Hand-over note after the visit to a publisher of programming courses

The customer sells classroom sets to schools: lesson cards, a charger and a robot in one case. It wants a small servo humanoid that pupils program to walk, turn, wave and dance on a desk. It will take 200 a year and does its own repairs.

- **Motion:** 18 driven joints, to suit its stored lesson motions. These need 75 degrees at the shoulders (forward and sideways) and at the knees, and 20 degrees outward at the hips. Each hand pushes or balances 20 g. It need not grip.
- **Size:** it stands in a trolley bay 250 mm high, 150 mm wide and 100 mm deep. Mass is 600 g at most, since young children lift it by one arm.
- **Power:** it uses the customer's own pack: 7.4 V, 850 mAh, 10 A, 53 x 30 x 16 mm, 50 g, with an XT30 plug. The pack must never be drawn below 6 V. It charges inside the robot within eight hours from a USB-C port that gives 5 V and 0.5 A.
- **Programming:** from phones over Wi-Fi, and through the same USB-C port.
- **Use:** dry classrooms up to 30 °C, several lessons a day, in bursts of a few minutes. It will fall over often. A fall on its back must not switch it off. While it is held, a hand may push on head, chest or back with 50 N.
- **Repair:** a failed drive is changed with hand tools, and every structural part is used again.
- **Cost:** 250 euros for parts and labour, packed.

Our side: a small product workshop with a lathe, a laser cutter, a mill, resin and filament printers and an assembly bench. Outside suppliers do moulding, casting, sheet metal, springs, circuit boards and plating.

**Design reasoning**

**Design decisions**

**1. The load that matters: one foot on the desk**

Eighteen 12 g servos make 216 g and the pack 50 g. With prints, boards and connectors I estimate 475 g. The robot walks by rolling its weight over one foot, so the standing hip's roll joint holds up everything else. With leg axes 32 mm apart, that is 0.475 x 9.81 x 0.016 = 0.075 N m. Solid prints and a leaning free leg could raise it to about 0.10 N m, an estimate still to be tested.

**2. One servo for all 18 joints**

I take a metal-geared micro servo, 23 x 11.5 mm, with 0.18 N m at stall, and count half, 0.09 N m, as steady.

- A standard servo is about 20 mm thick. The same body would then stand 215 x 20 / 11.5 = 374 mm high, too tall for the bay.
- Bus servos with feedback would help the walk, but at about 15 euros each they cost 270 euros, more than the whole robot may.

| Axis | Worst need, N m | Working |
|---|---|---|
| Shoulder pitch | 0.07 | 68 g, all at 103 mm |
| Shoulder roll | 0.06 | 63 g, all at 95 mm |
| Elbow | 0.02 | 43 g at 57 mm |
| Hip yaw | small | friction only |
| Hip roll | 0.075 to 0.10 | decision 1 |
| Hip pitch | 0.06 | lifted leg, 70 g at 83 mm |
| Knee | 0.07 | half the weight at 28.5 mm, crouching on both feet |
| Ankle pitch | 0.16 | whole weight at the toe edge, 34 mm, where it tips |
| Ankle roll | 0.06 | whole weight at the inner sole edge, 12.5 mm; a step does not carry it out past the ankle |

Hip roll may pass the steady figure for half a step. Ankle pitch does so once the weight is more than 19 mm ahead of its axis, and stays under stall up to the toe edge.

**3. Six joints in each leg, three in each arm**

Head, waist and hands stay fixed. A driven head would have to take its servo from a limb. Without hip yaw the robot could turn only by scuffing its feet.

**4. Carrying a joint on both sides without springing a fork**

A servo's output bush is short, so 14 joints get a fork with cheeks 28.2 mm apart. One cheek holds the servo's horn. The other holds a pin in line with the output.

A stub printed on the servo's sleeve would save the pin, but the cheek would have to spring 2.3 mm over it. On the hip fork that strains its surface by 1.5 x 3.2 x 2.3 / 13² = 6.5 %, too much for a print. So the horn slides in through a pocket open at the cheek's tip, and a separate acetal pin is pressed in afterwards. Its 3.92 mm journal runs in a reamed 4 mm hole.

The horn's arm carries the torque in its pocket, which has 0.1 mm a side. An M2.5 screw clamps it there.

Shoulder pitch and hip yaw hang on the output alone, because their servos lie inside the torso. On one foot the hip yaw output sees about 0.37 x 9.81 x 0.026 = 0.09 N m of bending. Their screws therefore bear on a 1.6 mm web, against 1 mm elsewhere.

**5. Hips and ankles from one crossed block**

Roll and pitch servos sit in two crossed sleeves with axes 14.5 mm apart. The left hip's block, turned over, is the right ankle's, so two shapes serve four places.

The roll sleeve reaches 21.5 mm outward. At 45 degrees of outward roll its corner would rise 18.9 mm above the axis, but the torso starts at 18 mm. I stop at 25 degrees and bevel the fork's bridge for it.

**6. Soles wide enough to walk without sensors**

Each sole is 45.5 x 63 mm, and its inner edge is 3.5 mm from the robot's middle. A 10 degree lean over the 81 mm between ankle and hip axes moves the torso 14 mm. The legs move less, so the whole weight moves about 11 mm, which puts it some 7 mm inside that edge. The ankle block's swing needs a dish that leaves only 0.8 mm of sole at its deepest.

**7. A torso with the pack in front and the board behind**

A 16 mm frame holds four servos and carries everything. The pack is taped to its front under a chest cover, and the controller stands on posts behind. With the pack behind the board's plugs, 50 g would move back about 54 mm and shift the balance 6 mm toward the heels.

Two rails 6.5 mm high flank the main switch, whose rocker stands about 5 mm proud. They take a backward fall.

**8. Printed ABS, turned acetal**

Besides the pins, there are 25 plastic structural pieces in 23 shapes. Even at 1,500 euros a mould, tooling adds 23 x 1,500 / 200 = 172 euros to each robot in the first year. Filament printing needs none. I use ABS because warm servos can soften PLA. In shoulder forks, hip forks, upper arms and thighs the layers run round the fork, so bending does not peel them apart. Shins and feet stand on their flat side, and their cheeks bend across the layers. The 2,800 pins a year are turned, since a running journal needs a round, smooth surface.

**9. Power and leads**

- Two 5 V, 5 A converters each feed nine servos: 9 x 0.5 = 4.5 A if all stall. The right one also feeds the 3.3 V regulator, up to 0.6 A, so it has no reserve then: 4.5 + 0.6 = 5.1 A is 0.1 A more than it gives. Before release it must be changed for one rated above 5.1 A.
- A monitor stops both converters under 6.4 V.
- The charger gives 0.22 A: 0.85 / 0.22 = 3.9 h, plus the final tail.
- Leg leads rise behind the leg. They are tied to bars on thigh, hip block and frame, with slack loops between for the joints. Arm leads enter the back cover through side windows.
- Each servo pocket has a window for the plug and a groove for the lead.

**Bought parts**

Servos with horns, pack, XT30 and JST connectors, pin headers and servo plugs, USB-C socket, rocker switch, lamps, screws, inserts, dowels, hook-and-loop tape and cable ties.

**Making**

1. Print shoulder and hip forks on edge, thighs rear down, upper arms on their inner side.
2. Print shins on their bridge, forearms front down, feet sole down, blocks on the roll sleeve's flat side.
3. Print the frame upside down, the chest cover upright, the back cover on its rim, the neck lying, the head shell on its side and the head's two side covers on their rims.
4. Ream all pivot holes and pin bores.
5. Turn and part off the pins in one chucking.
6. Have the three boards made and soldered.

**Assembly**

1. Centre the servos, thread in their plugs, screw down the ears and press on the horns.
2. Build each leg upward from the foot, and each arm from its two units. At every joint slide in the horn, press the pin and fit the screw.
3. Screw the four forks to the torso's servos, then slide on legs and arms.
4. Close the head round its lamp board and screw it to the frame.
5. Seat the battery socket, fit the controller, plug in the leads, and tie them with each joint bent fully.
6. Fit the switch and the port board in the back cover, plug them in and close the back. Tape in and connect the pack, and close the chest.

To change a leg servo other than the hip yaw's, open the back, unplug the lead and cut its ties. Remove the horn screw, lever the pin out with a 1.8 mm screwdriver through the sleeve's slot, slide the joint apart and unscrew the servo. The new servo's lead is cut to length and a plug crimped on.

**Check against the brief**

| Target | Verdict |
|---|---|
| 18 driven joints | met |
| Walk, turn, wave, dance | to be tested: on one foot the weight is some 7 mm inside the sole's edge |
| 75° at shoulders and knees | met: 85° forward, 90° sideways, 90° at the knee, with other joints moved aside first |
| 20° outward at hips | met: 25° |
| 20 g at each hand | met: 0.07 N m at most, against 0.09 |
| 250 x 150 x 100 mm bay | met: 215 x 130 x 78 mm, arms down |
| 600 g | to be tested: 475 g estimated |
| Customer's pack | met in size and current: 53 x 30 x 16 mm with 1.6 mm to swell; 5 x 9.6 / 6.4 = 7.5 A before losses, against 10 A. The customer must still confirm that it has the balancing board that charging relies on |
| Not below 6 V | to be tested: set to 6.4 V |
| Eight-hour charge from 5 V, 0.5 A | to be tested: 3.9 h plus the tail |
| Wi-Fi and USB-C programming | to be tested: the controller has a Wi-Fi module and a USB serial bridge |
| Falls, switch stays on | to be tested |
| Lifting by one arm | to be tested: the whole weight, about 4.7 N, hangs on one shoulder servo's output. Held firmly by the upper arm, the roll servo sees 4.7 x 0.051 = 0.24 N m, over its 0.18 stall, so it needs a slipping clutch or gears proven to bear being driven back |
| Lessons in bursts at 30 °C | to be tested |
| 50 N push | to be tested; at face height the neck sees 50 x 22.5 = 1,125 N mm, about 14 MPa in tension, or 20 MPa on its slotted side if pushed from behind; the slot's corners must be added to that sum |
| Repair with hand tools | to be tested: every joint is made to come apart and only cable ties and the servo's plug are used up, but how often a pin can be levered out is open |
| 250 euros | not costed: parts, labour and packing must be added up before release; one servo type, printing without tooling and the shared block serve it |
| 200 a year | not shown: 25 x 200 = 5,000 prints, whose printer hours must be worked out |

**Trade-offs I accept**

- Hip roll has little torque in reserve. At 0.10 N m it passes the steady 0.09, so this stays open: the servo's heat in walking must be measured, and a stronger one found if it gets too warm.
- Only about 0.7 mm of plastic stands between an ear screw and the lead's groove, so these screws are tightened lightly, and must be tried over repeated repairs.
- The horns have a little play in their pockets, which only the centre screw's clamping takes up.
- The servos have no brakes, so the robot may sag when switched off. Nothing senses a fall.
- How warm the charger gets inside the closed back is still to be measured.

design.py (build123d, millimetres) builds the pieces and their assembly, and ends with product, the parts list, where each made piece names the folder of its shop programs. Its other words: bodies: what moves as one, the first standing still; joins: how the copies of a body hold; joints: a tree, each at 0 in the pose drawn; holds_by: the pair that keeps a setting, or hand, or load; cables: drawn only; order: each copy with the way it comes from, and how far; show: about six seconds of the product at work; yearly: how many are made in a year; spec: the ratings, loads, sizes and flows of such a product; drives: what moves each axis; tools: tool points with their payload; balances: it walks, flies, swims or balances. Part 1 of 2:

FILE: design.py
"""Desk-top coding humanoid with 18 micro servos. It faces -y; its left side is +x."""
import functools
import math

from build123d import *


# Micro servo, 12 g class. Its z is the output's axis, z = 0 the underside of the ears, its lead leaves at +x
SERVO_L, SERVO_W = 23, 11.5
SERVO_AXIS = 6  # output from the lead's end of the case
SERVO_DOWN, SERVO_UP, SERVO_COLLAR = 14.5, 6, 3
EARS_L, EAR_T, EAR_PITCH = 32, 2, 27.8
SPLINE_D, SPLINE_ROOT, SPLINE_TEETH, SPLINE_TOP = 4.8, 4.3, 24, 11.5
LEAD_Z, CORE_D = -12.3, 1.1
SERVO_MID = SERVO_AXIS - SERVO_L / 2
EAR_HOLES = [(SERVO_MID + s * EAR_PITCH / 2, 0) for s in (1, -1)]
HORN_HUB, HORN_ROOT, HORN_TIP, HORN_REACH, HORN_T = 7, 5.6, 3.8, 13, 1.5
HORN_LOW, HORN_TOP = 9.3, 12.2
HORN_SCREW = 2.5

# Fits and screws
FIT = 0.15  # a side, where a part is pushed into a print
FLOOR_PLAY = 0.3  # under a servo, so that its ears seat first
LEAD_IN = 0.4
SCREW_PILOT, SCREW_CLEAR, SCREW_WELL = 1.6, 2.4, 4.6  # 2 mm tapping screws
EAR_PILOT_DEPTH = 4.8

# Sleeve round a servo, and the fork that straddles it; places on the axis count from the sleeve's middle
SLEEVE_T, SLEEVE_DEPTH = 14.5, 17
SLEEVE_LONG = EARS_L / 2 - SERVO_MID  # from the axis to the far end
EARS_AT = SLEEVE_DEPTH / 2
PLUG_WAY_L, PLUG_WAY_W, LEAD_WAY = 11, 4.4, 2.3  # window that a servo's plug is threaded through, tilted where it lies in a side wall
# A servo goes in set back by JOG, so that its lead passes the ear screw's boss; then a ramp in the far wall moves it home
GROOVE_W, GROOVE_DEPTH, BOSS_DEPTH = 3 * CORE_D + 0.6, CORE_D + 0.3, 5.3
JOG, JOG_DEPTH, JOG_LIFT = 0.5, 10, 5.5
# A 1.8 mm screwdriver goes in under the servo and levers the idler pin right out, through a slot that the cheek covers
PRY_W, PRY_DEPTH, PRY_SLOT, PRY_TURN = 2, 1.2, 5.5, 55
CHEEK, IDLER_CHEEK, CHEEK_R, CHEEK_EDGE, END_PLAY, FORK_PLAY = 4, 3.2, 6.2, 1, 0.3, 0.5
IDLER_FACE = -EARS_AT - FORK_PLAY
HORN_FACE = HORN_TOP - HORN_T  # from the ears to the face that the horn is let into
DRIVE_FACE = EARS_AT + HORN_FACE
FORK_FROM, FORK_TO = IDLER_FACE - IDLER_CHEEK, DRIVE_FACE + CHEEK
HORN_WEB, HUNG_WEB, HORN_CLEAR, HORN_SINK = 1, 1.6, 2.8, 5.6  # the thicker web where a whole limb hangs on the output
HORN_FIT, HORN_END_PLAY = 0.1, 0.15
# The idler pin is a piece of its own, fast in the cheek and running in the sleeve, so that no fork is sprung open
PIN_HEAD, PIN_BORE, PIN_SINK, PIN_PRESS, PIN_BARB = 5.5, 5, 0.5, 0.04, 0.15
PIN_HOLE, JOURNAL_D, JOURNAL_L, PIN_CHAMFER = 4, 3.92, 2.8, 0.3

# Leg
LEG_X, HIP_Y = 16, 1
YAW_X, HIP_DROP, HIP_HORN_LEAN = 21.7, 17, 22
HIP_FORK_W, HIP_FORK_KINKS = 14, (6.5, 4)  # inner and outer edge
BLOCK_CORNER, ROLL_EDGE, PITCH_EDGE, WEB = 3.5, 2.5, 1.5, 2.4
THIGH_L, KNEE_BACK, KNEE_CORNER = 24, 1, 2
THIGH_R, THIGH_BRIDGE, THIGH_TAPER, THIGH_CORNER, THIGH_EDGE = 6.6, 3.2, 2.5, 5, 1.4
SHIN_L, SHIN_R, SHIN_FRONT, SHIN_FLAT, SHIN_WAIST, SHIN_EDGE = 28.5, 6.7, 12.7, 18, 1, 1.6
SHIN_BRIDGE_H, SHIN_BRIDGE_T, SHIN_BLEND, SHIN_HORN_LEAN = 9, 3.2, 1, 25
ANKLE_Z, SOLE_T, SOLE_CORNER, SOLE_EDGE = 15.6, 4.3, 6, 1.2
SOLE = [(-12.5, -25), (-6.5, -34), (21, -34), (33, -14), (33, 16), (22, 29), (-7, 29), (-12.5, 23)]  # round the ankle
LUG = [(-6.3, -13), (-6.3, 6.2), (3.5, 6.2), (15, -3.3), (15, -13)]  # round the roll axis
LUG_CORNER, LUG_BLEND, FOOT_HORN_LEAN, DISH_PLAY = 4, 0.8, 45, 0.3
HIP_ROLL_OUT, ANKLE_ROLL = 25, 25  # further out, the blocks meet the hip fork's bridge and the sole

# Arm
SHOULDER_OUT, SHOULDER_DROP, SHOULDER_FORK_W, SHOULDER_CORNER = 18, 8, 13.2, 2.5
SHOULDER_HORN_LEAN, SHOULDER_KINKS = 26, (6, 7.5)  # lower and upper edge
UPPER_ARM_L, ELBOW_R, ELBOW_BRIDGE, ELBOW_CORNER, ARM_CORNER, ARM_EDGE, ARM_WEB_W = 38, 6.8, 3.2, 5, 3.5, 2, 12
HAND_BACK = [(5, -18), (9, -30), (8.7, -37), (6.3, -45), (1.8, -52.8), (-3.8, -56.6), (-8.2, -54.6), (-9.3, -49), (-8.3, -42), (-8.3, -36), (-9.3, -28), (-5.2, -18)]
HAND_T, HAND_EDGE = 14.7, 2.5

ARM_BACK, ARM_OUT, ELBOW_IN = 5, 9, 14.5
THIGH_LEAN, SHIN_LEAN = 2, 7


def sin(degrees):
    return math.sin(math.radians(degrees))


def cos(degrees):
    return math.cos(math.radians(degrees))


HIP_Z = ANKLE_Z + 2 * SLEEVE_T + SHIN_L * cos(SHIN_LEAN) + THIGH_L * cos(THIGH_LEAN) + KNEE_BACK * sin(THIGH_LEAN)
TORSO_GAP = 1  # over the hip forks
TORSO_Z = HIP_Z + HIP_DROP + TORSO_GAP

# Torso; heights count from the covers' underside
TORSO_W, TORSO_H, TORSO_EDGE, COVER_WALL = 65, 57, 6.5, 1.5
FRAME_T = 16
YAW_EARS_Z = HORN_FACE - TORSO_GAP
SHOULDER_X, SHOULDER_Z = 33.1, 46  # the shoulder fork's face
SHOULDER_EARS_X = SHOULDER_X - HORN_FACE
CHEST_FRONT, CHEST_BROW, CHEST_CREST, CHEST_LOW_R, CHEST_TOP_R = 33, 27.5, 27, 12, 11
TAB_L, TAB_H, TAB_Z, TAB_SCREW_Y = 9.5, 7.5, 18.5, -4.4
TAB_SCREW_L, TAB_SCREW_HEAD, INSERT_D, INSERT_L = 4, 3.8, 3, 2.5  # M2, in a brass insert
BACK_REAR, BACK_R, PANEL_T = 35.5, 8, 2
LEG_SLOT_X, LEG_SLOT_W, LEG_SLOT_H, LEG_SLOT_R = 17, 12, 6.5, 2.5
ARM_WINDOW_AT, ARM_WINDOW, ARM_SLIT = (28.2, 46.8), (5.6, 6.6), 1.6
BATTERY_L, BATTERY_T, BATTERY_H, BATTERY_Z = 53, 16, 30, 19.5
TAPE_L, TAPE_H, TAPE_T, TAPE_Z = 44, 18, 1.5, 21
RIB_X, RIB_T, RIB_TOP, SWELL = 14, 1.5, 39, 1.6
WINDOW_W, WINDOW_H, WINDOW_Z = 12, 7, 36
SEAT_Z, SEAT_DEPTH, SEAT_LEDGE = 42.4, 6, 0.9  # of the battery's socket
SWITCH_Z, PORT_Z = 18.5, 34
GUARD_X, GUARD_T, GUARD_H, GUARD_FROM, GUARD_TO, GUARD_R = 19.5, 3, 6.5, 8, 49, 4

# Controller, in its own coordinates, seen from the rear
BOARD_W, BOARD_H, BOARD_T, BOARD_R, BOARD_Z, BOARD_HOLE = 57, 48, 1.6, 3, 27.5, 2.2
POST_D, POST_H, WELL_D, WELL_FLOOR = 5, 2.7, 7, 2
HEADER_X, HEADER_STEP, LEG_ROW, ARM_ROW, PITCH = 24, 3.7, -21.2, 8.7, 2.54
BOARD_SCREWS = [(s * x, y) for s in (1, -1) for x, y in ((HEADER_X, 21), (14.5, -15.5))]
COVER_SCREWS = [(s * HEADER_X, 3) for s in (1, -1)]
HEADER_ROWS = [ARM_ROW + k * HEADER_STEP for k in (2, 1, 0)] + [LEG_ROW + k * HEADER_STEP for k in (5, 4, 3, 2, 1, 0)]
HEADERS = [(-s * HEADER_X, y) for s in (1, -1) for y in HEADER_ROWS]
SWITCH_SOCKET, CHARGE_SOCKET, EYE_SOCKET = (0, 19.6), (-14.3, -8), (14.3, -8)
BATTERY_PADS, BATTERY_PAD_STEP, BATTERY_PAD_HOLE = (0, 12.3), 4.6, 1.15
HEADER_BAR, HEADER_PIN, HEADER_OUT, PIN_TAIL, PLUG_L = 2.5, 0.64, 6, 3, 14
GRIP = 0.04  # a plug's contacts spring onto the pins
VH_PITCH, VH_PIN, VH_HOLE, VH_MATED = 3.96, 1.14, 1.7, 16.5  # JST VH
PH_PITCH, PH_PIN, PH_HOLE, PH_MATED, PH_BODY = 2, 0.5, 0.75, 8, (5.9, 4.5, 6)  # JST PH
ZH_PITCH, ZH_PIN, ZH_HOLE, ZH_MATED, ZH_BODY, ZH_WAYS = 1.5, 0.5, 0.73, 6.5, (7.5, 3.5, 4.5), 4  # JST ZH
XT_W, XT_T, XT_KEY, XT_WALL, XT_PITCH, XT_PIN = 10.2, 5.2, 1.4, 0.5, 5, 2  # Amass XT30U
XT_BODY, XT_NOSE, XT_GRIP, XT_CUP_D, XT_CUP_L = 11, 5, 5, 2.6, 2.5

# Port board, in its own coordinates, seen from the rear: a USB-C socket for charging and programming, its TVS array, and the charger
PORT_W, PORT_H, PORT_R, USB_AT, CHARGE_LAMP, LAMP_HOLE = 35, 16.4, 1.5, (0, -4), (8, -4), 2
PORT_SCREWS = [(s * 14, USB_AT[1]) for s in (1, -1)]
PORT_PADS, WIRE_STEP, WIRE_HOLE = [(-12, 3.2), (-9.4, USB_AT[1])], 3.6, 0.6  # charge, data
USB_SHELL, USB_MOUTH, USB_TONGUE, USB_H, USB_DEEP, USB_LEGS, USB_LEG_HOLE = (8.94, 3.16), (8.34, 2.56), (6.69, 0.7), 7.5, 6.2, (4.8, 4.3), 0.7  # USB Type-C

# Rocker switch, as sold
SWITCH_RIM, SWITCH_CUT, SWITCH_DEPTH, SWITCH_TILT, SWITCH_TAGS, TAG_L = (21, 15, 2), (19.2, 13), 12.5, 10, (0, 7), 5

# Behind the plugs the leads lie on edge, side by side in lanes
LANE_X, LANE_Y, LANE_STEP, LANE_BEND = 17, 31.3, 1.2, 3.5
# A leg's leads are tied to a bar on the thigh, on the hip block and on the frame; an arm's have a tie behind their window as a stop
TIE_W, TIE_T, TIE_HEAD, LEAD_W = 2.5, 1, (3.6, 4, 4.6), 3 * CORE_D + 0.1
BAR_W, BAR_T, SADDLE_GAP, SADDLE_L, SADDLE_LEG, HIP_SADDLE_X, THIGH_SADDLE_X = 5, 2, 1.4, 3.2, 2, 2, 3
LEG_LOOP, ARM_LOOP = (5 * LANE_STEP + 0.2, BAR_T + LEAD_W), (LEAD_W, 2 * LANE_STEP)
TONGUE_W, TONGUE_T, TONGUE_LAP, TONGUE_FLAT, TONGUE_DROP, ARM_TIE_AT = 8, 3.2, 1.5, 26, 4, (27.8, 27.3, 47.6)

# Neck and head; the head's outline counts from the top of the collar, on the post's axis
NECK_Y, NECK_POST, NECK_LOW, NECK_HIGH, NECK_SCREW_Z = 3, 10, 10, 9, 5.7
TENON_D, NECK_WALL, NECK_YOKE = 8, 1.8, 3.5
COLLAR_W, COLLAR_D, COLLAR_H, COLLAR_R, COLLAR_Y = 13, 15, 4, 4, 1.5
WIRE_WAY_W, WIRE_WAY_D = 6.4, 4.7
FACE_W, HEAD_WALL, HEAD_FLOOR, SIDE_T, SIDE_EDGE = 26, 1.8, 3, 5.3, 4.5
CHIN, NOSE, BROW, CROWN, POLL, NAPE, JAW = (-19.3, 0), (-17, 17), (-12.7, 35.3), (7, 34.4), (24.5, 30), (24.5, 8), (1, 0)
HEAD_CORNERS = {CHIN: 8, BROW: 5.5, POLL: 12, NAPE: 11, JAW: 30}
EYE_X, EYE_Z, EYE_HOLE, EYE_BOARD_Y = 10.3, 18.5, 6.2, -10.3
EYE_BOARD_W, EYE_BOARD_H, EYE_BOARD_R, EYE_WIRES, EYE_TRAVEL = 25.4, 14, 1, (0, -5), 10
EAR_AT, EAR_D, EAR_H, EAR_BLEND, FIN_T = (7.4, 18.4), 19, 2.5, 1.2, 1.6
SIDE_RIM, SIDE_HOLLOW = 3, 3.3
FIN = [(3, 26.5), (19.5, 38.8), (24.5, 38.8), (24, 26), (17, 17)]
DOWEL_D, DOWEL_L, DOWEL_OUT, DOWEL_BOSS, DOWELS = 3, 8, 3, 6.5, [(-5, 31), (19, 12)]

LOW = (Align.CENTER, Align.CENTER, Align.MIN)
HIGH = (Align.CENTER, Align.CENTER, Align.MAX)
X, Y, Z = Vector(1, 0, 0), Vector(0, 1, 0), Vector(0, 0, 1)


def ears(centre, out, along):
    """The plane of a servo's ears, from its sleeve's middle: z along the output, x toward the lead or along the horn."""
    return Plane(Vector(centre) + out * EARS_AT, x_dir=along, z_dir=out)


def tangent(point, centre, radius, turn):
    """Where a line from the point touches the circle; turn 1 goes anticlockwise round it."""
    dx, dy = point[0] - centre[0], point[1] - centre[1]
    angle = math.atan2(dy, dx) + turn * math.acos(radius / math.hypot(dx, dy))
    return centre[0] + radius * math.cos(angle), centre[1] + radius * math.sin(angle)


def nearest(shapes, *points):
    return [shapes.sort_by_distance(point)[0] for point in points]


def rims(part, axis, *levels):
    """The edges that lie flat at these levels along the axis."""
    return [e for level in levels for e in part.edges() if all(abs((e @ t).dot(axis) - level) < 1e-4 for t in (0, 0.5, 1))]


def mirrored(left):
    with BuildPart() as right:
        add(mirror(left, about=Plane.YZ, mode=Mode.PRIVATE))
    return right.part


# ---------------------------------------------------------------- features that the links share

@functools.cache
def sleeve(corner, edge):
    """The outside of a servo's sleeve, rounded at its corners and round its closed face."""
    with BuildPart() as body:
        with BuildSketch():
            with Locations((SERVO_MID, 0)):
                RectangleRounded(EARS_L, SLEEVE_T, corner)
        extrude(amount=-SLEEVE_DEPTH)
        fillet(rims(body, Z, -SLEEVE_DEPTH), edge)
    return body.part


@functools.cache
def servo_pocket(window=0, pin=True):
    """Room for a servo, its ear screws, its lead and the idler pin's journal. The lead leaves by the end (window 0) or by the side at +y or -y."""
    length, width, depth = SERVO_L + 2 * FIT, SERVO_W + 2 * FIT, SERVO_DOWN + FLOOR_PLAY
    with BuildPart() as room:
        with BuildSketch():
            with Locations((SERVO_MID, 0)):
                Rectangle(length, width)
        extrude(amount=-depth)
        with BuildSketch(Plane.XY.offset(-LEAD_IN)):
            with Locations((SERVO_MID - JOG / 2, 0)):
                Rectangle(length + JOG, width)
        extrude(amount=LEAD_IN, taper=-30)
        with BuildSketch(Plane.XZ):  # the far wall stands back, down to its ramp
            far = SERVO_MID - length / 2
            Polygon((0, 0), (far - JOG, 0), (far - JOG, -JOG_DEPTH), (far, -JOG_DEPTH - 2 * JOG), (0, -JOG_DEPTH - 2 * JOG), align=None)
        extrude(amount=width / 2, both=True)
        with BuildSketch(Plane.XZ):  # groove that the lead slides down, in line with its outlet; it deepens under the boss
            boss, foot = SERVO_AXIS - JOG + CORE_D + 0.1, SERVO_AXIS + GROOVE_DEPTH
            Polygon((0, 0), (0, -depth), (foot, -depth), (foot, boss - foot - BOSS_DEPTH), (boss, -BOSS_DEPTH), (boss, 0), align=None)
        extrude(amount=GROOVE_W / 2, both=True)
        with Locations((SERVO_MID - JOG / 2, 0, 0)):  # the ears' way in
            Box(EARS_L + JOG + 2 * FIT, width, HORN_FACE + CHEEK, align=LOW)
        with Locations(*EAR_HOLES):
            Cylinder(SCREW_PILOT / 2, EAR_PILOT_DEPTH, align=HIGH)
        with Locations((SERVO_AXIS, 0, -depth)):
            if window:
                Box(2 * LEAD_WAY, GROOVE_W, PLUG_WAY_W, align=LOW)
                with Locations((LEAD_WAY - PLUG_WAY_L / 2, window * FRAME_T / 4, 0)):
                    Box(PLUG_WAY_L, FRAME_T / 2, PLUG_WAY_W, align=LOW)
            else:
                Box(10, width, PLUG_WAY_W, align=LOW)
        if pin:
            with Locations((0, 0, -SLEEVE_DEPTH)):
                Cylinder(PIN_HOLE / 2, SLEEVE_DEPTH - SERVO_DOWN, align=LOW)
                Cone(PIN_HOLE / 2 + PIN_CHAMFER, PIN_HOLE / 2, PIN_CHAMFER, align=LOW)
            with Locations(Location((0, 0, -depth), window * PRY_TURN)):
                for reach, deep in ((2 * SERVO_AXIS, PRY_DEPTH), (PRY_SLOT, SLEEVE_DEPTH - depth)):
                    Box(reach, PRY_W, deep, align=(Align.MIN, Align.CENTER, Align.MAX))
    return room.part


@functools.cache
def saddle():
    """A bar on two legs that a cable tie is threaded under. It stands on z = 0, and the leads run over it along y."""
    with BuildPart() as body:
        with BuildSketch(Plane.YZ) as side:
            Rectangle(SADDLE_L + 2 * SADDLE_LEG, SADDLE_GAP + BAR_T, align=(Align.CENTER, Align.MIN))
            fillet(side.vertices().group_by(Axis.Y)[-1], SADDLE_LEG - LEAD_IN)
            Rectangle(SADDLE_L, SADDLE_GAP, align=(Align.CENTER, Align.MIN), mode=Mode.SUBTRACT)
        extrude(amount=BAR_W / 2, both=True)
    return body.part


def horn_outline(hub=0.0, flank=0.0, end=0.0):
    """The horn, or with room at its hub, flanks and end its pocket."""
    with BuildSketch() as outline:
        tip = HORN_REACH - HORN_TIP / 2 + end
        Circle(HORN_HUB / 2 + hub)
        Polygon((0, -HORN_ROOT / 2 - flank), (tip, -HORN_TIP / 2 - flank), (tip, HORN_TIP / 2 + flank), (0, HORN_ROOT / 2 + flank), align=None)
        with Locations((tip, 0)):
            Circle(HORN_TIP / 2 + flank)
    return outline.sketch


def horn_web(straddles):
    return HORN_WEB if straddles else HUNG_WEB


@functools.cache
def horn_seat(straddles=True):
    """The horn's pocket and its screw's hole. A fork that straddles the servo has the pocket open to the cheek's tip, and the idler's bore in line."""
    outer = HORN_FACE + CHEEK
    with BuildPart() as room:
        with BuildSketch(Plane.XY.offset(HORN_FACE)):
            add(horn_outline(HORN_FIT, HORN_FIT, HORN_END_PLAY))
            if straddles:  # flared way in for the hub
                mouth = HORN_HUB / 2 + HORN_FIT
                Polygon((0, -mouth), (0, mouth), (-HORN_REACH, mouth + 2 * LEAD_IN), (-HORN_REACH, -mouth - 2 * LEAD_IN), align=None)
        extrude(amount=HORN_T)
        if not straddles:  # a wider first step leads the horn in
            with BuildSketch(Plane.XY.offset(HORN_FACE)):
                add(horn_outline(2 * FIT, 2 * FIT, HORN_END_PLAY))
            extrude(amount=2 * FIT)
        with Locations((0, 0, outer)):
            Cylinder(HORN_CLEAR / 2, CHEEK, align=HIGH)
            Cylinder(HORN_SINK / 2, CHEEK - HORN_T - horn_web(straddles), align=HIGH)
        if straddles:
            with Locations((0, 0, FORK_FROM - EARS_AT)):
                Cylinder(PIN_BORE / 2, IDLER_CHEEK, align=LOW)
                Cone(PIN_BORE / 2 + PIN_SINK, PIN_BORE / 2, PIN_SINK, align=LOW)
                with Locations((0, 0, IDLER_CHEEK)):  # the pin's barb comes out here
                    Cone(PIN_BORE / 2, PIN_BORE / 2 + LEAD_IN, LEAD_IN, align=HIGH)
    return room.part


def fork(right, left, radius, bridge, corner, horn_lean, edge=CHEEK_EDGE):
    """A fork about the y axis, its bridge above, its horn in the cheek at +y. right, left: a cheek's edges, from the bridge's top toward the round tip."""
    top = right[0][1]
    with BuildPart() as body:
        with BuildSketch(Plane.XZ.offset(-FORK_TO)) as cheek:
            with BuildLine():
                ends = tangent(left[-1], (0, 0), radius, 1), tangent(right[-1], (0, 0), radius, -1)
                Polyline(ends[1], *right[::-1], *left, ends[0])
                ThreePointArc(ends[0], (0, -radius), ends[1])
            make_face()
            if kinks := right[1:] + left[1:]:
                fillet(nearest(cheek.vertices(), *kinks), 5)
        extrude(amount=FORK_TO - FORK_FROM, dir=-Y)
        with BuildSketch(Plane.YZ) as yoke:
            under, tip = top - bridge, -2 * radius
            Polygon((FORK_FROM, tip), (IDLER_FACE, tip), (IDLER_FACE, under), (DRIVE_FACE, under), (DRIVE_FACE, tip), (FORK_TO, tip), (FORK_TO, top), (FORK_FROM, top), align=None)
            fillet(nearest(yoke.vertices(), (FORK_FROM, top), (FORK_TO, top)), corner)
            fillet(nearest(yoke.vertices(), (IDLER_FACE, under), (DRIVE_FACE, under)), 1)
        extrude(amount=2 * SLEEVE_T, both=True, mode=Mode.INTERSECT)
        outside = [f for f in body.faces() if f.geom_type == GeomType.PLANE and abs(abs(f.center().Y - (FORK_FROM + FORK_TO) / 2) - (FORK_TO - FORK_FROM) / 2) < 1e-4]
        fillet([e for f in outside for e in f.edges() if abs(e.center().Z - (top - corner)) > 1e-4], edge)
        with Locations(ears((0, 0, 0), Y, leaning(horn_lean))):
            add(horn_seat(), mode=Mode.SUBTRACT)
    return body.part


def leaning(degrees):
    """Upward, leaning toward +x."""
    return Vector(sin(degrees), 0, cos(degrees))


# ---------------------------------------------------------------- arm

SHOULDER_HORN, ELBOW_HORN = ears((0, 0, 0), Y, leaning(SHOULDER_HORN_LEAN)), ears((0, 0, -UPPER_ARM_L), Y, Z)
SHOULDER_MOUNT = Plane((SHOULDER_DROP, 0, SHOULDER_OUT + HORN_FACE), x_dir=Y, z_dir=-Z)


@functools.cache
def make_shoulder_fork_left():
    lower, upper = SHOULDER_DROP - SHOULDER_FORK_W / 2, SHOULDER_DROP + SHOULDER_FORK_W / 2
    with BuildPart() as part:
        add(fork([(upper, SHOULDER_OUT), (upper, SHOULDER_OUT - SHOULDER_KINKS[1])], [(lower, SHOULDER_OUT), (lower, SHOULDER_OUT - SHOULDER_KINKS[0])],
                 CHEEK_R, CHEEK, SHOULDER_CORNER, SHOULDER_HORN_LEAN))
        with Locations(SHOULDER_MOUNT):
            add(horn_seat(False), mode=Mode.SUBTRACT)
    return part.part


def make_shoulder_fork_right():
    return mirrored(make_shoulder_fork_left())


ARM_SERVO = ears((0, 0, 0), Y, Z)


@functools.cache
def make_upper_arm_left():
    reach = UPPER_ARM_L - SLEEVE_LONG
    with BuildPart() as part:
        with Locations(ARM_SERVO):
            add(sleeve(ARM_CORNER, ARM_EDGE))
        with Locations((0, 0, -UPPER_ARM_L)):
            add(fork([(ELBOW_R, reach)], [(-ELBOW_R, reach)], ELBOW_R, ELBOW_BRIDGE, ELBOW_CORNER, 0))
        with Locations((0, ARM_EDGE / 2, -SLEEVE_LONG)):  # web that blunts the groove between sleeve and fork
            Box(ARM_WEB_W, SLEEVE_DEPTH - ARM_EDGE - 0.4, WEB)
        with Locations(ARM_SERVO):
            add(servo_pocket(), mode=Mode.SUBTRACT)
    return part.part


def make_upper_arm_right():
    return mirrored(make_upper_arm_left())


@functools.cache
def make_forearm_left():
    with BuildPart() as part:
        with BuildSketch(Plane.XZ.offset(EARS_AT)):  # the hand, a paddle that curves inward
            with BuildLine():
                Spline(*HAND_BACK)
                Line(HAND_BACK[-1], HAND_BACK[0])
            make_face()
        extrude(amount=HAND_T, dir=Y)
        fillet([e for e in rims(part, Y, -EARS_AT, HAND_T - EARS_AT) if e.geom_type != GeomType.LINE], HAND_EDGE)
        with Locations(ARM_SERVO):
            add(sleeve(ARM_CORNER, ARM_EDGE))
            add(servo_pocket(), mode=Mode.SUBTRACT)
    return part.part


def make_forearm_right():
    return mirrored(make_forearm_left())


# ---------------------------------------------------------------- leg

HIP_HORN, THIGH_HORN = ears((0, 0, 0), Y, leaning(HIP_HORN_LEAN)), ears((0, 0, 0), X, -Z)
HIP_MOUNT = Plane((YAW_X - LEG_X, -HIP_Y, HIP_DROP + HORN_FACE), x_dir=Y, z_dir=-Z)


@functools.cache
def make_hip_fork_left():
    inner, outer = (YAW_X - LEG_X + s * HIP_FORK_W / 2 for s in (-1, 1))
    with BuildPart() as part:
        add(fork([(outer, HIP_DROP), (outer, HIP_DROP - HIP_FORK_KINKS[1])], [(inner, HIP_DROP), (inner, HIP_DROP - HIP_FORK_KINKS[0])], CHEEK_R, CHEEK, CHEEK_EDGE + 0.2, HIP_HORN_LEAN))
        with Locations(HIP_MOUNT):
            add(horn_seat(False), mode=Mode.SUBTRACT)
        with Locations(Location((0, (IDLER_FACE + DRIVE_FACE) / 2, 0), (0, -HIP_ROLL_OUT, 0))):  # bevel under the bridge, for the hip block's swing
            Box(2 * SLEEVE_LONG, DRIVE_FACE - IDLER_FACE, SLEEVE_T + 2 * END_PLAY, mode=Mode.SUBTRACT)
    return part.part


def make_hip_fork_right():
    return mirrored(make_hip_fork_left())


ROLL_SERVO, PITCH_SERVO = ears((0, 0, 0), Y, -X), ears((0, 0, -SLEEVE_T), X, -Y)
HIP_SADDLE = Plane((HIP_SADDLE_X, SLEEVE_LONG, -SLEEVE_T), x_dir=-X, z_dir=Y)


@functools.cache
def make_servo_block_a():
    """Two crossed sleeves: the left hip, and, turned over, the right ankle."""
    with BuildPart() as part:
        with Locations(ROLL_SERVO):
            add(sleeve(BLOCK_CORNER, ROLL_EDGE))
        with Locations(PITCH_SERVO):
            add(sleeve(BLOCK_CORNER, PITCH_EDGE))
        with Locations((0, 0, -SLEEVE_T / 2)):  # web that blunts the groove between them
            Box(SLEEVE_DEPTH - 1, SLEEVE_DEPTH - 1, WEB)
        with Locations(HIP_SADDLE):
            add(saddle())
        with Locations(ROLL_SERVO):
            add(servo_pocket(), mode=Mode.SUBTRACT)
        with Locations(PITCH_SERVO):
            add(servo_pocket(window=1), mode=Mode.SUBTRACT)
    return part.part


def make_servo_block_b():
    return mirrored(make_servo_block_a())


KNEE_SERVO = ears((0, KNEE_BACK, -THIGH_L), X, Y)
THIGH_SADDLE = Plane((THIGH_SADDLE_X, KNEE_BACK + EARS_L - SLEEVE_LONG, -THIGH_L), x_dir=-X, z_dir=Y)


@functools.cache
def make_thigh_left():
    reach = THIGH_L - SLEEVE_T / 2
    with BuildPart() as part:
        with Locations(Plane((0, 0, 0), x_dir=Y, z_dir=-Z)):
            add(fork([(THIGH_R - THIGH_TAPER, reach)], [(-THIGH_R, reach)], THIGH_R, THIGH_BRIDGE, THIGH_CORNER, 0, THIGH_EDGE))
        with Locations((PITCH_EDGE / 2, -THIGH_TAPER / 2, -reach)):  # web that blunts the groove between fork and sleeve
            Box(SLEEVE_DEPTH - PITCH_EDGE - 0.4, 2 * THIGH_R - THIGH_TAPER - 0.2, WEB)
        with Locations(KNEE_SERVO):
            add(sleeve(KNEE_CORNER, PITCH_EDGE))
            add(servo_pocket(), mode=Mode.SUBTRACT)
        with Locations(THIGH_SADDLE):
            add(saddle())
    return part.part


def make_thigh_right():
    return mirrored(make_thigh_left())


KNEE_HORN = ears((0, 0, 0), X, Vector(0, -sin(SHIN_HORN_LEAN), -cos(SHIN_HORN_LEAN)))
ANKLE_HORN = ears((0, 0, -SHIN_L), X, Vector(0, -sin(SHIN_HORN_LEAN), cos(SHIN_HORN_LEAN)))


def shin_bridge():
    """It widens into the cheeks, and its long edges are rounded."""
    span, middle = DRIVE_FACE - IDLER_FACE, ((DRIVE_FACE + IDLER_FACE) / 2, -SHIN_L / 2)
    with BuildPart() as body:
        with BuildSketch(Plane.XZ.offset(SHIN_FRONT)):
            with Locations(middle):
                Rectangle(span + 2 * (IDLER_CHEEK - SHIN_EDGE), SHIN_BRIDGE_H + 4 * SHIN_BLEND)
                with GridLocations(0, 2 * SHIN_BRIDGE_H, 1, 2):
                    RectangleRounded(span, SHIN_BRIDGE_H, SHIN_BLEND, mode=Mode.SUBTRACT)
        extrude(amount=SHIN_BRIDGE_T, dir=Y)
        fillet([e for e in rims(body, Y, -SHIN_FRONT, SHIN_BRIDGE_T - SHIN_FRONT) if abs(e.center().X - middle[0]) < span / 2 + 0.1], CHEEK_EDGE)
    return body.part


@functools.cache
def make_shin_left():
    mid = -SHIN_L / 2
    flat = (-SHIN_FRONT, mid + SHIN_FLAT / 2)
    waist = (SHIN_R ** 2 - SHIN_WAIST ** 2 - mid ** 2) / (-2 * (SHIN_R + SHIN_WAIST))  # radius of the hollow that touches both eyes
    lean = math.degrees(math.atan2(-mid, waist - SHIN_WAIST))
    front, rear = tangent(flat, (0, 0), SHIN_R, -1), (SHIN_R * cos(lean), -SHIN_R * sin(lean))
    front_2, rear_2, flat_2 = ((y, -SHIN_L - z) for y, z in (front, rear, flat))
    with BuildPart() as part:
        with BuildSketch(Plane.YZ.offset(FORK_FROM)) as cheek:
            with BuildLine():
                Polyline(front, flat, flat_2, front_2)
                ThreePointArc(front_2, (0, -SHIN_L - SHIN_R), rear_2)
                ThreePointArc(rear_2, (-SHIN_WAIST, mid), rear)
                ThreePointArc(rear, (0, SHIN_R), front)
            make_face()
            fillet(nearest(cheek.vertices(), flat, flat_2), 4)
        extrude(amount=FORK_TO - FORK_FROM, dir=X)
        fillet(rims(part, X, FORK_FROM, FORK_TO), SHIN_EDGE)
        with Locations((IDLER_FACE, 0, mid)):
            Box(DRIVE_FACE - IDLER_FACE, 2 * SHIN_L, 2 * SHIN_L, align=(Align.MIN, Align.CENTER, Align.CENTER), mode=Mode.SUBTRACT)
        add(shin_bridge())
        with Locations(KNEE_HORN, ANKLE_HORN):
            add(horn_seat(), mode=Mode.SUBTRACT)
    return part.part


def make_shin_right():
    return mirrored(make_shin_left())


FOOT_HORN = ears((0, 0, 0), Y, leaning(180 - FOOT_HORN_LEAN))


@functools.cache
def make_foot_left():
    with BuildPart() as part:
        with BuildSketch(Plane.XY.offset(-ANKLE_Z)) as sole:
            Polygon(*SOLE, align=None)
            fillet(sole.vertices(), SOLE_CORNER)
        extrude(amount=SOLE_T)
        fillet(rims(part, Z, SOLE_T - ANKLE_Z), SOLE_EDGE)
        chamfer(rims(part, Z, -ANKLE_Z), LEAD_IN)
        for face, thick, way in ((IDLER_FACE, IDLER_CHEEK, -1), (DRIVE_FACE, CHEEK, 1)):
            with BuildSketch(Plane.XZ.offset(-face)) as lug:
                Polygon(*LUG, align=None)
                fillet(nearest(lug.vertices(), *LUG[1:4]), LUG_CORNER)
            extrude(amount=thick, dir=Y * way)
            fillet([e for e in rims(part, Y, face + way * thick) if e.center().Z > SOLE_T - ANKLE_Z + 0.1], CHEEK_EDGE)
        top = part.faces().filter_by(Plane.XY).sort_by_distance((SOLE[3][0] / 2, 0, SOLE_T - ANKLE_Z))[0]
        fillet([e for root in top.inner_wires() for e in root.edges() if not IDLER_FACE - 0.1 < e.center().Y < DRIVE_FACE + 0.1], LUG_BLEND)
        with Locations(FOOT_HORN):
            add(horn_seat(), mode=Mode.SUBTRACT)
        with BuildSketch(Plane.XZ.offset(-IDLER_FACE)) as swing:  # dish for the ankle block's swing
            with Locations(Rot(0, 0, -ANKLE_ROLL)):
                Rectangle(2 * EARS_L, SERVO_W + 2 * DISH_PLAY)
                Circle(math.hypot(SLEEVE_LONG, SERVO_W / 2), mode=Mode.INTERSECT)
                with Locations((-SERVO_MID, 0)):
                    RectangleRounded(EARS_L + 2 * DISH_PLAY, SLEEVE_T + 2 * DISH_PLAY, BLOCK_CORNER + DISH_PLAY)
        extrude(amount=EARS_AT + SERVO_UP - IDLER_FACE + END_PLAY, dir=Y, mode=Mode.SUBTRACT)
    return part.part


def make_foot_right():
    return mirrored(make_foot_left())


def pin_profile():
    """Radius and height, from the journal's tip to the head. The cheek's inner face lies on z = 0."""
    journal, seat, barb, head, c = JOURNAL_D / 2, (PIN_BORE + PIN_PRESS) / 2, (PIN_BORE + PIN_BARB) / 2, PIN_HEAD / 2, PIN_CHAMFER
    sunk = lambda r: (r, PIN_SINK + PIN_BORE / 2 - r - IDLER_CHEEK)
    return [(journal - c, JOURNAL_L), (journal, JOURNAL_L - c), (journal, 0), (PIN_BORE / 2 - 0.1, 0), (barb, -c), (seat, -LEAD_IN), sunk(seat), sunk(head), (head, -IDLER_CHEEK)]


def make_idler_pin():
    with BuildPart() as part:
        with BuildSketch(Plane.XZ):
            Polygon((0, JOURNAL_L), (0, -IDLER_CHEEK), *pin_profile()[::-1], align=None)
        revolve(axis=Axis.Z)
    return part.part


# ---------------------------------------------------------------- torso

BOARD = Plane((0, FRAME_T / 2 + POST_H, BOARD_Z), x_dir=-X, z_dir=Y)
BOARD_TOP = BOARD.offset(BOARD_T)
BACK_WALL = Plane((0, BACK_REAR, 0), x_dir=-X, z_dir=Y)
PORT_TOP = Plane((0, BACK_REAR - USB_H, PORT_Z), x_dir=-X, z_dir=Y)
PORT = PORT_TOP.offset(-BOARD_T)
SEAT = Plane((0, SEAT_DEPTH - FRAME_T / 2, SEAT_Z), x_dir=X, z_dir=-Y)
TAB_FLOOR = TORSO_W / 2 - COVER_WALL - 0.1
BAR_Y = LANE_Y - LEAD_W / 2 - BAR_T


def shoulder_servo(s):
    return Plane((s * SHOULDER_EARS_X, 0, SHOULDER_Z), x_dir=Z, z_dir=X * s)


def yaw_servo(s):
    return Plane((s * YAW_X, 0, YAW_EARS_Z), x_dir=X * s, z_dir=-Z)


def tab_screw(s):
    return Plane((s * TORSO_W / 2, TAB_SCREW_Y, TAB_Z), x_dir=Y, z_dir=X * s)


FRAME_NECK_SCREW = Plane((0, NECK_Y - NECK_POST / 2 - FIT - NECK_WALL, TORSO_H - NECK_SCREW_Z), x_dir=X, z_dir=-Y)


@functools.cache
def tongue():
    """It lies in the back cover's slot and laps over the cover's floor. A leg's leads are tied to the hooked bar at its end."""
    with BuildPart() as body:
        with Locations((0, FRAME_T / 2, TONGUE_T)):
            Box(TONGUE_W, BAR_Y + BAR_T - FRAME_T / 2, TONGUE_T, align=(Align.CENTER, Align.MIN, Align.MAX))
            Box(LEG_SLOT_W + 2 * TONGUE_LAP, TONGUE_FLAT - FRAME_T / 2, TONGUE_T - COVER_WALL - FIT, align=(Align.CENTER, Align.MIN, Align.MAX))
        with BuildSketch(Plane.YZ):
            with Locations((BAR_Y, -TONGUE_DROP)):
                Polygon((0, TONGUE_DROP), (0, 0), (-TIE_T, -TIE_T), (-TIE_T, -BAR_T), (BAR_T, -BAR_T), (BAR_T, TONGUE_DROP), align=None)
        extrude(amount=BAR_W / 2, both=True)
    return body.part


def apron():
    """The frame's rear wall runs on behind the yaw servos' gear cases, and the back cover's rim bears on it."""
    with BuildPart() as body:
        with BuildSketch(Plane.XZ.offset(-FRAME_T / 2)) as outline:
            Rectangle(TORSO_W, YAW_EARS_Z + LEAD_IN, align=(Align.CENTER, Align.MIN))
            fillet(outline.vertices().group_by(Axis.Y)[0], TORSO_EDGE)
        extrude(amount=(FRAME_T - SERVO_W) / 2 - FIT, dir=-Y)
        chamfer([e for e in rims(body, Y, SERVO_W / 2 + FIT) if e.bounding_box().max.Z < TORSO_EDGE + 0.1], LEAD_IN)
    return body.part


def make_torso_frame():
    with BuildPart() as part:
        with BuildSketch(Plane.XZ) as outline:
            with Locations((0, YAW_EARS_Z)):
                Rectangle(TORSO_W, TORSO_H - YAW_EARS_Z, align=(Align.CENTER, Align.MIN))
            fillet(outline.vertices().group_by(Axis.Y)[-1], TORSO_EDGE)
            with Locations((0, WINDOW_Z)):  # the battery's socket comes through this window on the controller's wires
                RectangleRounded(WINDOW_W, WINDOW_H, 1, mode=Mode.SUBTRACT)
                Rectangle(XT_W - 2 * SEAT_LEDGE, SEAT_Z - WINDOW_Z + XT_T / 2 - SEAT_LEDGE, align=(Align.CENTER, Align.MIN), mode=Mode.SUBTRACT)
        extrude(amount=FRAME_T / 2, both=True)
        with BuildSketch(SEAT):  # and slides up into a seat, whose ledges take the plug's push
            side, mouth = (XT_W + FIT) / 2, WINDOW_Z + WINDOW_H / 2 - SEAT_Z
            Polygon((0, XT_T / 2), (0, mouth - 1), (WINDOW_W / 2, mouth - 1), (side, mouth + 1), (side, XT_T / 2), align=None)
            mirror(about=Plane.YZ)
        extrude(amount=SEAT_DEPTH, mode=Mode.SUBTRACT)
        with BuildSketch(BOARD):
            with Locations(*BOARD_SCREWS, *COVER_SCREWS):
                Circle(POST_D / 2)
        extrude(amount=-POST_H)
        with BuildSketch(BOARD):
            with Locations(*BOARD_SCREWS, *COVER_SCREWS):
                Circle(SCREW_PILOT / 2)
        extrude(amount=-EAR_PILOT_DEPTH, mode=Mode.SUBTRACT)
        for s in (1, -1):
            with Locations(shoulder_servo(s)):
                add(servo_pocket(window=-s, pin=False), mode=Mode.SUBTRACT)
                with Locations((-SLEEVE_LONG - JOG - FIT, 0, 0)):  # recess for the ears and the gear case
                    Box(TORSO_H, SERVO_W + 2 * END_PLAY, TORSO_W, align=(Align.MIN, Align.CENTER, Align.MIN), mode=Mode.SUBTRACT)
            with Locations(yaw_servo(s)):
                add(servo_pocket(window=-s, pin=False), mode=Mode.SUBTRACT)
            with Locations((s * LEG_SLOT_X, 0, 0)):
                add(tongue())
            with Locations((s * (TAB_FLOOR + COVER_WALL), -FRAME_T / 2, TAB_Z)):  # seat of the chest cover's tab
                Box(2 * COVER_WALL, TAB_L + FIT, TAB_H + 2 * FIT, align=(Align.CENTER, Align.MIN, Align.CENTER), mode=Mode.SUBTRACT)
            with Locations(tab_screw(s)):
                Cylinder(INSERT_D / 2, TAB_SCREW_L + 1, align=HIGH, mode=Mode.SUBTRACT)
        add(apron())
        with Locations((0, NECK_Y - NECK_POST / 2 - FIT, TORSO_H)):  # the neck's socket, and behind it a window for the eye wires
            Box(NECK_POST + 2 * FIT, TENON_D + 2 * FIT, NECK_LOW + FLOOR_PLAY, align=(Align.CENTER, Align.MIN, Align.MAX), mode=Mode.SUBTRACT)
            with Locations((0, 0, -NECK_YOKE)):
                Box(WIRE_WAY_W, FRAME_T, NECK_LOW + FLOOR_PLAY - NECK_YOKE, align=(Align.CENTER, Align.MIN, Align.MAX), mode=Mode.SUBTRACT)
        with Locations(FRAME_NECK_SCREW):
            Cylinder(SCREW_CLEAR / 2, FRAME_T / 2, mode=Mode.SUBTRACT)
            Cylinder(SCREW_WELL / 2, FRAME_T / 2, align=LOW, mode=Mode.SUBTRACT)
    return part.part


def tray(profile, way, inset):
    """A cover's body, or with an inset its room: the side profile across the torso, its edges rounded, cut off at the frame."""
    with BuildPart() as body:
        with BuildSketch(Plane.YZ):
            add(profile)
            if inset:
                offset(amount=-inset)
        extrude(amount=TORSO_W / 2 - inset, both=True)
        fillet([e for e in rims(body, X, TORSO_W / 2 - inset, inset - TORSO_W / 2) if way * e.center().Y > 2 * COVER_WALL], TORSO_EDGE - inset)
        split(bisect_by=Plane((0, way * FRAME_T / 2, 0), z_dir=Y * way))
    return body.part


def make_chest_cover():
    chin, brow = (0.5 - CHEST_FRONT, 0), (-CHEST_BROW, TORSO_H)
    with BuildSketch() as profile:
        with BuildLine():
            Polyline(brow, (0, TORSO_H), (0, 0), chin)
            ThreePointArc(chin, (-CHEST_FRONT, CHEST_CREST), brow)
        make_face()
        fillet(nearest(profile.vertices(), chin), CHEST_LOW_R)
        fillet(nearest(profile.vertices(), brow), CHEST_TOP_R)
    with BuildPart() as room:
        add(tray(profile.sketch, -1, COVER_WALL))
        with Locations(*[(s * RIB_X, -FRAME_T / 2 - 4, 0) for s in (1, -1)]):  # ribs that cradle the battery
            Box(RIB_T, CHEST_FRONT, RIB_TOP, align=(Align.CENTER, Align.MAX, Align.MIN), mode=Mode.SUBTRACT)
        with Locations((0, -FRAME_T / 2, BATTERY_Z)):
            Box(BATTERY_L - 10, TAPE_T + BATTERY_T + SWELL, BATTERY_H + 1, align=(Align.CENTER, Align.MAX, Align.CENTER))
    with BuildPart() as part:
        add(tray(profile.sketch, -1, 0))
        add(room.part, mode=Mode.SUBTRACT)
        for s in (1, -1):
            with Locations((s * (TORSO_W - COVER_WALL) / 2, -FRAME_T / 2, TAB_Z)):
                Box(COVER_WALL, TAB_L, TAB_H, align=(Align.CENTER, Align.MIN, Align.CENTER))
            with Locations(tab_screw(s)):
                CounterSinkHole(SCREW_CLEAR / 2, TAB_SCREW_HEAD / 2, COVER_WALL + 0.1, 90)
    return part.part


@functools.cache
def guard():
    """A rail that stands higher than the rocker. A backward fall lands on two of them, beside the screw wells."""
    crest = (GUARD_H, GUARD_FROM + GUARD_H / 2), (GUARD_H, GUARD_TO - GUARD_H / 2)
    with BuildPart() as body:
        with BuildSketch(Plane.YZ) as side:
            Polygon((0, GUARD_FROM), *crest, (0, GUARD_TO), align=None)
            fillet(nearest(side.vertices(), *crest), GUARD_R)
        extrude(amount=GUARD_T / 2, both=True)
        fillet([e for e in rims(body, X, GUARD_T / 2, -GUARD_T / 2) if e.center().Y > 0.1], CHEEK_EDGE)
    return body.part


def make_back_cover():
    with BuildSketch() as profile:
        Rectangle(BACK_REAR, TORSO_H, align=Align.MIN)
        fillet(profile.vertices().group_by(Axis.X)[-1], BACK_R)
    with BuildPart() as part:
        add(tray(profile.sketch, 1, 0))
        for s in (1, -1):
            with Locations((s * GUARD_X, BACK_REAR, 0)):
                add(guard())
        with Locations((0, COVER_WALL - PANEL_T, 0)):  # the rear wall is thicker, since a finger presses on its switch
            add(tray(profile.sketch, 1, COVER_WALL), mode=Mode.SUBTRACT)
        with Locations(BOARD_TOP):  # screw wells, which stand on the board over the frame's posts
            with Locations(*COVER_SCREWS):
                Cylinder(WELL_D / 2, BACK_REAR - BOARD_TOP.origin.Y - PANEL_T / 2, align=LOW)
                Cylinder(SCREW_CLEAR / 2, WELL_FLOOR, align=LOW, mode=Mode.SUBTRACT)
                with Locations((0, 0, WELL_FLOOR)):
                    Cylinder(SCREW_WELL / 2, BACK_REAR, align=LOW, mode=Mode.SUBTRACT)
        for s in (1, -1):  # the leads are laid into slots from the rim
            with BuildSketch(Plane.XZ):
                with Locations((s * LEG_SLOT_X, 0)):
                    RectangleRounded(LEG_SLOT_W, 2 * LEG_SLOT_H, LEG_SLOT_R)
            extrude(amount=BACK_REAR, dir=Y, mode=Mode.SUBTRACT)
            with BuildSketch(Plane.YZ.offset(s * TORSO_W / 2)):  # the arm's leads drop from a slit into a window beyond the shoulder fork's sweep
                with Locations(ARM_WINDOW_AT):
                    RectangleRounded(*ARM_WINDOW, 1.5)
                    with Locations((0, ARM_WINDOW[1] / 2)):
                        Rectangle(BACK_REAR, ARM_SLIT, align=Align.MAX)
            extrude(amount=TORSO_EDGE - 1, both=True, mode=Mode.SUBTRACT)
        with Locations(PORT_TOP):  # bosses for the port board
            with Locations(*PORT_SCREWS):
                Cylinder(POST_D / 2, USB_H - PANEL_T, align=LOW)
                Cylinder(SCREW_PILOT / 2, EAR_PILOT_DEPTH + 0.4, align=LOW, mode=Mode.SUBTRACT)
        with BuildSketch(BACK_WALL):
            with Locations((0, PORT_Z)):
                with Locations(USB_AT):
                    SlotOverall(*(size + 4 * FIT for size in USB_SHELL))
                with Locations(CHARGE_LAMP):
                    Circle(LAMP_HOLE / 2)
            with Locations((0, SWITCH_Z)):
                RectangleRounded(*SWITCH_CUT, 0.5)
        extrude(amount=-PANEL_T, mode=Mode.SUBTRACT)
    return part.part


# ---------------------------------------------------------------- neck and head

HEAD_NECK_SCREW = Plane((-NECK_POST / 2 - FIT - NECK_WALL, -WIRE_WAY_D / 2, NECK_SCREW_Z), x_dir=Y, z_dir=-X)
EYE_BOARD = Plane((0, EYE_BOARD_Y + BOARD_T, EYE_Z), x_dir=X, z_dir=-Y)


def make_neck_post():
    """The collar's top lies on z = 0."""
    with BuildPart() as part:
        Box(NECK_POST, NECK_POST, NECK_HIGH, align=LOW)
        with Locations((0, (TENON_D - NECK_POST) / 2, 0)):
            Box(NECK_POST, TENON_D, COLLAR_H + NECK_LOW, align=HIGH)
        chamfer(rims(part, Z, NECK_HIGH, -COLLAR_H - NECK_LOW), LEAD_IN)
        with BuildSketch():
            with Locations((0, COLLAR_Y)):
                RectangleRounded(COLLAR_W, COLLAR_D, COLLAR_R)
        extrude(amount=-COLLAR_H)
        with Locations((0, (NECK_POST - WIRE_WAY_D) / 2, 0)):  # way for the eye wires and their plug
            Box(WIRE_WAY_W, WIRE_WAY_D, 4 * NECK_LOW, mode=Mode.SUBTRACT)
        with Locations(HEAD_NECK_SCREW, Pos(0, -NECK_Y, -TORSO_H - COLLAR_H) * FRAME_NECK_SCREW.location):
            Cylinder(SCREW_PILOT / 2, 8, align=HIGH, mode=Mode.SUBTRACT)
    return part.part


@functools.cache
def head_outline():
    with BuildSketch() as outline:
        with BuildLine():
            ThreePointArc(CHIN, NOSE, BROW)
            ThreePointArc(BROW, CROWN, POLL)
            Polyline(POLL, NAPE, JAW, CHIN)
        make_face()
        for corner, radius in HEAD_CORNERS.items():
            fillet(nearest(outline.vertices(), corner), radius)
    return outline.sketch

def make_head_shell():
    socket = NECK_POST + 2 * FIT
    with BuildSketch() as room:
        add(head_outline())
        offset(amount=-HEAD_WALL)
        with Locations((0, HEAD_FLOOR - HEAD_WALL)):
            add(room.sketch, mode=Mode.INTERSECT)
    with BuildPart() as part:
        with BuildSketch(Plane.YZ):
            add(head_outline())
            add(room.sketch, mode=Mode.SUBTRACT)
            with Locations(*DOWELS):
                Circle(DOWEL_BOSS / 2)
        extrude(amount=FACE_W / 2, both=True)
        for s, d, depth in ((1, DOWEL_D + 0.1, DOWEL_L - DOWEL_OUT), (-1, SCREW_PILOT, DOWEL_L - 1)):  # dowels at the left, screws at the right
            with BuildSketch(Plane.YZ.offset(s * FACE_W / 2)):
                with Locations(*DOWELS):
                    Circle(d / 2)
            extrude(amount=-s * depth, mode=Mode.SUBTRACT)
        Box(socket + 2 * NECK_WALL, socket + 2 * NECK_WALL, NECK_HIGH, align=LOW)
        Box(socket, socket, NECK_HIGH, align=LOW, mode=Mode.SUBTRACT)
        with Locations(HEAD_NECK_SCREW):
            Cylinder(SCREW_CLEAR / 2, 3, align=HIGH, mode=Mode.SUBTRACT)
        with Locations(EYE_BOARD.offset(BOARD_T)):
            Cylinder(POST_D / 2, 5.5, align=LOW)
            Cylinder(SCREW_PILOT / 2, EAR_PILOT_DEPTH + 0.4, align=LOW, mode=Mode.SUBTRACT)
            Cylinder(SCREW_WELL / 2, 40, align=HIGH, mode=Mode.SUBTRACT)  # the driver's way to the eye board
            with Locations((EYE_X, 0), (-EYE_X, 0)):
                Cylinder(EYE_HOLE / 2, 12, align=LOW, mode=Mode.SUBTRACT)
        with BuildSketch(EYE_BOARD):  # the eye holes open into the seam
            with Locations((FACE_W / 2, 0), (-FACE_W / 2, 0)):
                Rectangle(2 * (FACE_W / 2 - EYE_X), EYE_HOLE - 1)
        extrude(amount=14, mode=Mode.SUBTRACT)
    return part.part


def ear_boss():
    """A disc that blends into the head's side."""
    r = EAR_D / 2
    with BuildPart() as body:
        with BuildSketch(Plane.XZ):
            with BuildLine():
                Polyline((r, EAR_BLEND), (r, EAR_H), (0, EAR_H), (0, 0), (r + EAR_BLEND, 0))
                RadiusArc((r + EAR_BLEND, 0), (r, EAR_BLEND), EAR_BLEND)
            make_face()
        revolve(axis=Axis.Z)
        fillet(rims(body, Z, EAR_H), 0.5)
    return body.part


@functools.cache
def head_side():
    """Its inner face lies on x = 0."""
    with BuildPart() as part:
        with BuildSketch(Plane.YZ):
            add(head_outline())
        extrude(amount=SIDE_T, dir=X)
        fillet(rims(part, X, SIDE_T), SIDE_EDGE)
        with BuildSketch(Plane.YZ.offset(SIDE_T + FIN_T)) as fin:
            Polygon(*FIN, align=None)
            fillet(nearest(fin.vertices(), *FIN[1:4]), 1.5)
        extrude(amount=FIN_T + 0.5, dir=-X)
        with Locations(Plane((SIDE_T, *EAR_AT), z_dir=X)):
            add(ear_boss())
        with BuildSketch(Plane.YZ):  # hollow, but for the dowels' bosses
            add(head_outline())
            offset(amount=-SIDE_RIM)
            with Locations(*DOWELS):
                Circle(DOWEL_BOSS / 2 + 0.5, mode=Mode.SUBTRACT)
        extrude(amount=SIDE_HOLLOW, dir=X, mode=Mode.SUBTRACT)
        with Locations(EYE_BOARD.offset(4)):  # groove that the lamp's flange slides along
            Box(2 * (EYE_X + EYE_HOLE / 2 - FACE_W / 2), EYE_HOLE / 2, 4 + EYE_TRAVEL, align=HIGH, mode=Mode.SUBTRACT)
    return part.part


def make_head_side_left():
    with BuildPart() as part:
        add(head_side())
        with BuildSketch(Plane.YZ):
            with Locations(*DOWELS):
                Circle(DOWEL_D / 2 + 0.05)
        extrude(amount=DOWEL_OUT + FLOOR_PLAY, mode=Mode.SUBTRACT)
    return part.part


def side_screw(at):
    return Plane((-WELL_FLOOR, *at), x_dir=Y, z_dir=-X)


def make_head_side_right():
    """The head's lid."""
    with BuildPart() as part:
        add(mirrored(head_side()))
        with Locations(*[side_screw(at) for at in DOWELS]):  # sunk screws
            Cylinder(SCREW_CLEAR / 2, WELL_FLOOR, align=HIGH, mode=Mode.SUBTRACT)
            Cylinder(SCREW_WELL / 2, SIDE_T, align=LOW, mode=Mode.SUBTRACT)
    return part.part


# ---------------------------------------------------------------- circuit boards

def make_controller_board():
    with BuildPart() as part:
        with BuildSketch():
            RectangleRounded(BOARD_W, BOARD_H, BOARD_R)
            with Locations(*BOARD_SCREWS, *COVER_SCREWS):
                Circle(BOARD_HOLE / 2, mode=Mode.SUBTRACT)
            for places, pitch, pins, hole in ((HEADERS, PITCH, 3, 1), ([BATTERY_PADS], BATTERY_PAD_STEP, 2, BATTERY_PAD_HOLE), ([SWITCH_SOCKET], VH_PITCH, 2, VH_HOLE),
                                              ([CHARGE_SOCKET], ZH_PITCH, ZH_WAYS, ZH_HOLE), ([EYE_SOCKET], PH_PITCH, 2, PH_HOLE)):
                with Locations(*places), GridLocations(pitch, 0, pins, 1):
                    Circle(hole / 2, mode=Mode.SUBTRACT)
        extrude(amount=BOARD_T)
    return part.part


def make_port_board():
    with BuildPart() as part:
        with BuildSketch():
            RectangleRounded(PORT_W, PORT_H, PORT_R)
            with Locations(*PORT_SCREWS):
                Circle(BOARD_HOLE / 2, mode=Mode.SUBTRACT)
            with Locations(USB_AT), GridLocations(*USB_LEGS, 2, 2):
                Circle(USB_LEG_HOLE / 2, mode=Mode.SUBTRACT)
            with Locations(*PORT_PADS), GridLocations(0, WIRE_STEP, 1, 2):
                Circle(WIRE_HOLE / 2, mode=Mode.SUBTRACT)
        extrude(amount=BOARD_T)
    return part.part


def make_eye_board():
    with BuildPart() as part:
        with BuildSketch():
            RectangleRounded(EYE_BOARD_W, EYE_BOARD_H, EYE_BOARD_R)
            Circle(BOARD_HOLE / 2, mode=Mode.SUBTRACT)
            with GridLocations(2 * EYE_X, PITCH, 2, 2):
                Circle(0.45, mode=Mode.SUBTRACT)
            with Locations(EYE_WIRES), GridLocations(WIRE_STEP, 0, 2, 1):
                Circle(0.4, mode=Mode.SUBTRACT)
        extrude(amount=BOARD_T)
    return part.part


# ---------------------------------------------------------------- bought parts

def make_servo_case():
    top = SERVO_UP + SERVO_COLLAR
    with BuildPart() as part:
        with BuildSketch(Plane.XY.offset(-SERVO_DOWN)):
            with Locations((SERVO_MID, 0)):
                RectangleRounded(SERVO_L, SERVO_W, 0.6)
        extrude(amount=SERVO_DOWN + SERVO_UP)
        with BuildSketch():
            with Locations((SERVO_MID, 0)):
                RectangleRounded(EARS_L, SERVO_W, 1.5)
            with Locations(*EAR_HOLES):
                Circle(1.1, mode=Mode.SUBTRACT)
        extrude(amount=EAR_T)
        with BuildSketch(Plane.XY.offset(SERVO_UP)):  # covers of the output gear and of the last idle gear
            Circle(SERVO_W / 2 - 0.2)
            with Locations((-4, 0)):
                SlotOverall(10.5, 5.6)
        extrude(amount=SERVO_COLLAR)
        with BuildSketch(Plane.XY.offset(EAR_T + 1), Plane.XY.offset(3.5 - SERVO_DOWN)):  # seams of lid and floor
            with Locations((SERVO_MID, 0)):
                Rectangle(SERVO_L + 1, SERVO_W + 1)
                Rectangle(SERVO_L - 0.5, SERVO_W - 0.5, mode=Mode.SUBTRACT)
        extrude(amount=0.25, mode=Mode.SUBTRACT)
        with Locations((0, 0, top)):
            Hole(SPLINE_D / 2 + 0.05, SERVO_COLLAR)
        with Locations((SERVO_AXIS, 0, LEAD_Z)):  # where the lead comes out
            Box(3, GROOVE_W, CORE_D + 0.6, mode=Mode.SUBTRACT)
    return part.part


def spline():
    with BuildSketch() as teeth:
        step = 180 / SPLINE_TEETH
        Polygon(*[(d / 2 * cos(k * step), d / 2 * sin(k * step)) for k, d in enumerate([SPLINE_D, SPLINE_ROOT] * SPLINE_TEETH)], align=None)
    return teeth.sketch


def make_servo_output():
    with BuildPart() as part:
        with Locations((0, 0, SERVO_UP + 0.1)):
            Cylinder(SPLINE_D / 2, SERVO_COLLAR, align=LOW)
        with BuildSketch(Plane.XY.offset(SPLINE_TOP)):
            add(spline())
        extrude(amount=SERVO_UP + SERVO_COLLAR - SPLINE_TOP)
        with Locations((0, 0, SPLINE_TOP)):
            Hole(HORN_SCREW / 2, 4.5)
    return part.part


def make_servo_horn():
    with BuildPart() as part:
        with BuildSketch(Plane.XY.offset(HORN_FACE)):
            add(horn_outline())
            with Locations(*[(x, 0) for x in (6, 8.5, 11)]):
                Circle(0.5, mode=Mode.SUBTRACT)
        extrude(amount=HORN_T)
        with Locations((0, 0, HORN_LOW)):
            Cylinder(HORN_HUB / 2, HORN_FACE - HORN_LOW, align=LOW)
        with BuildSketch(Plane.XY.offset(HORN_LOW)):
            add(spline())
        extrude(amount=SPLINE_TOP - HORN_LOW, mode=Mode.SUBTRACT)
        with Locations((0, 0, HORN_TOP)):
            Hole(HORN_CLEAR / 2)
    return part.part
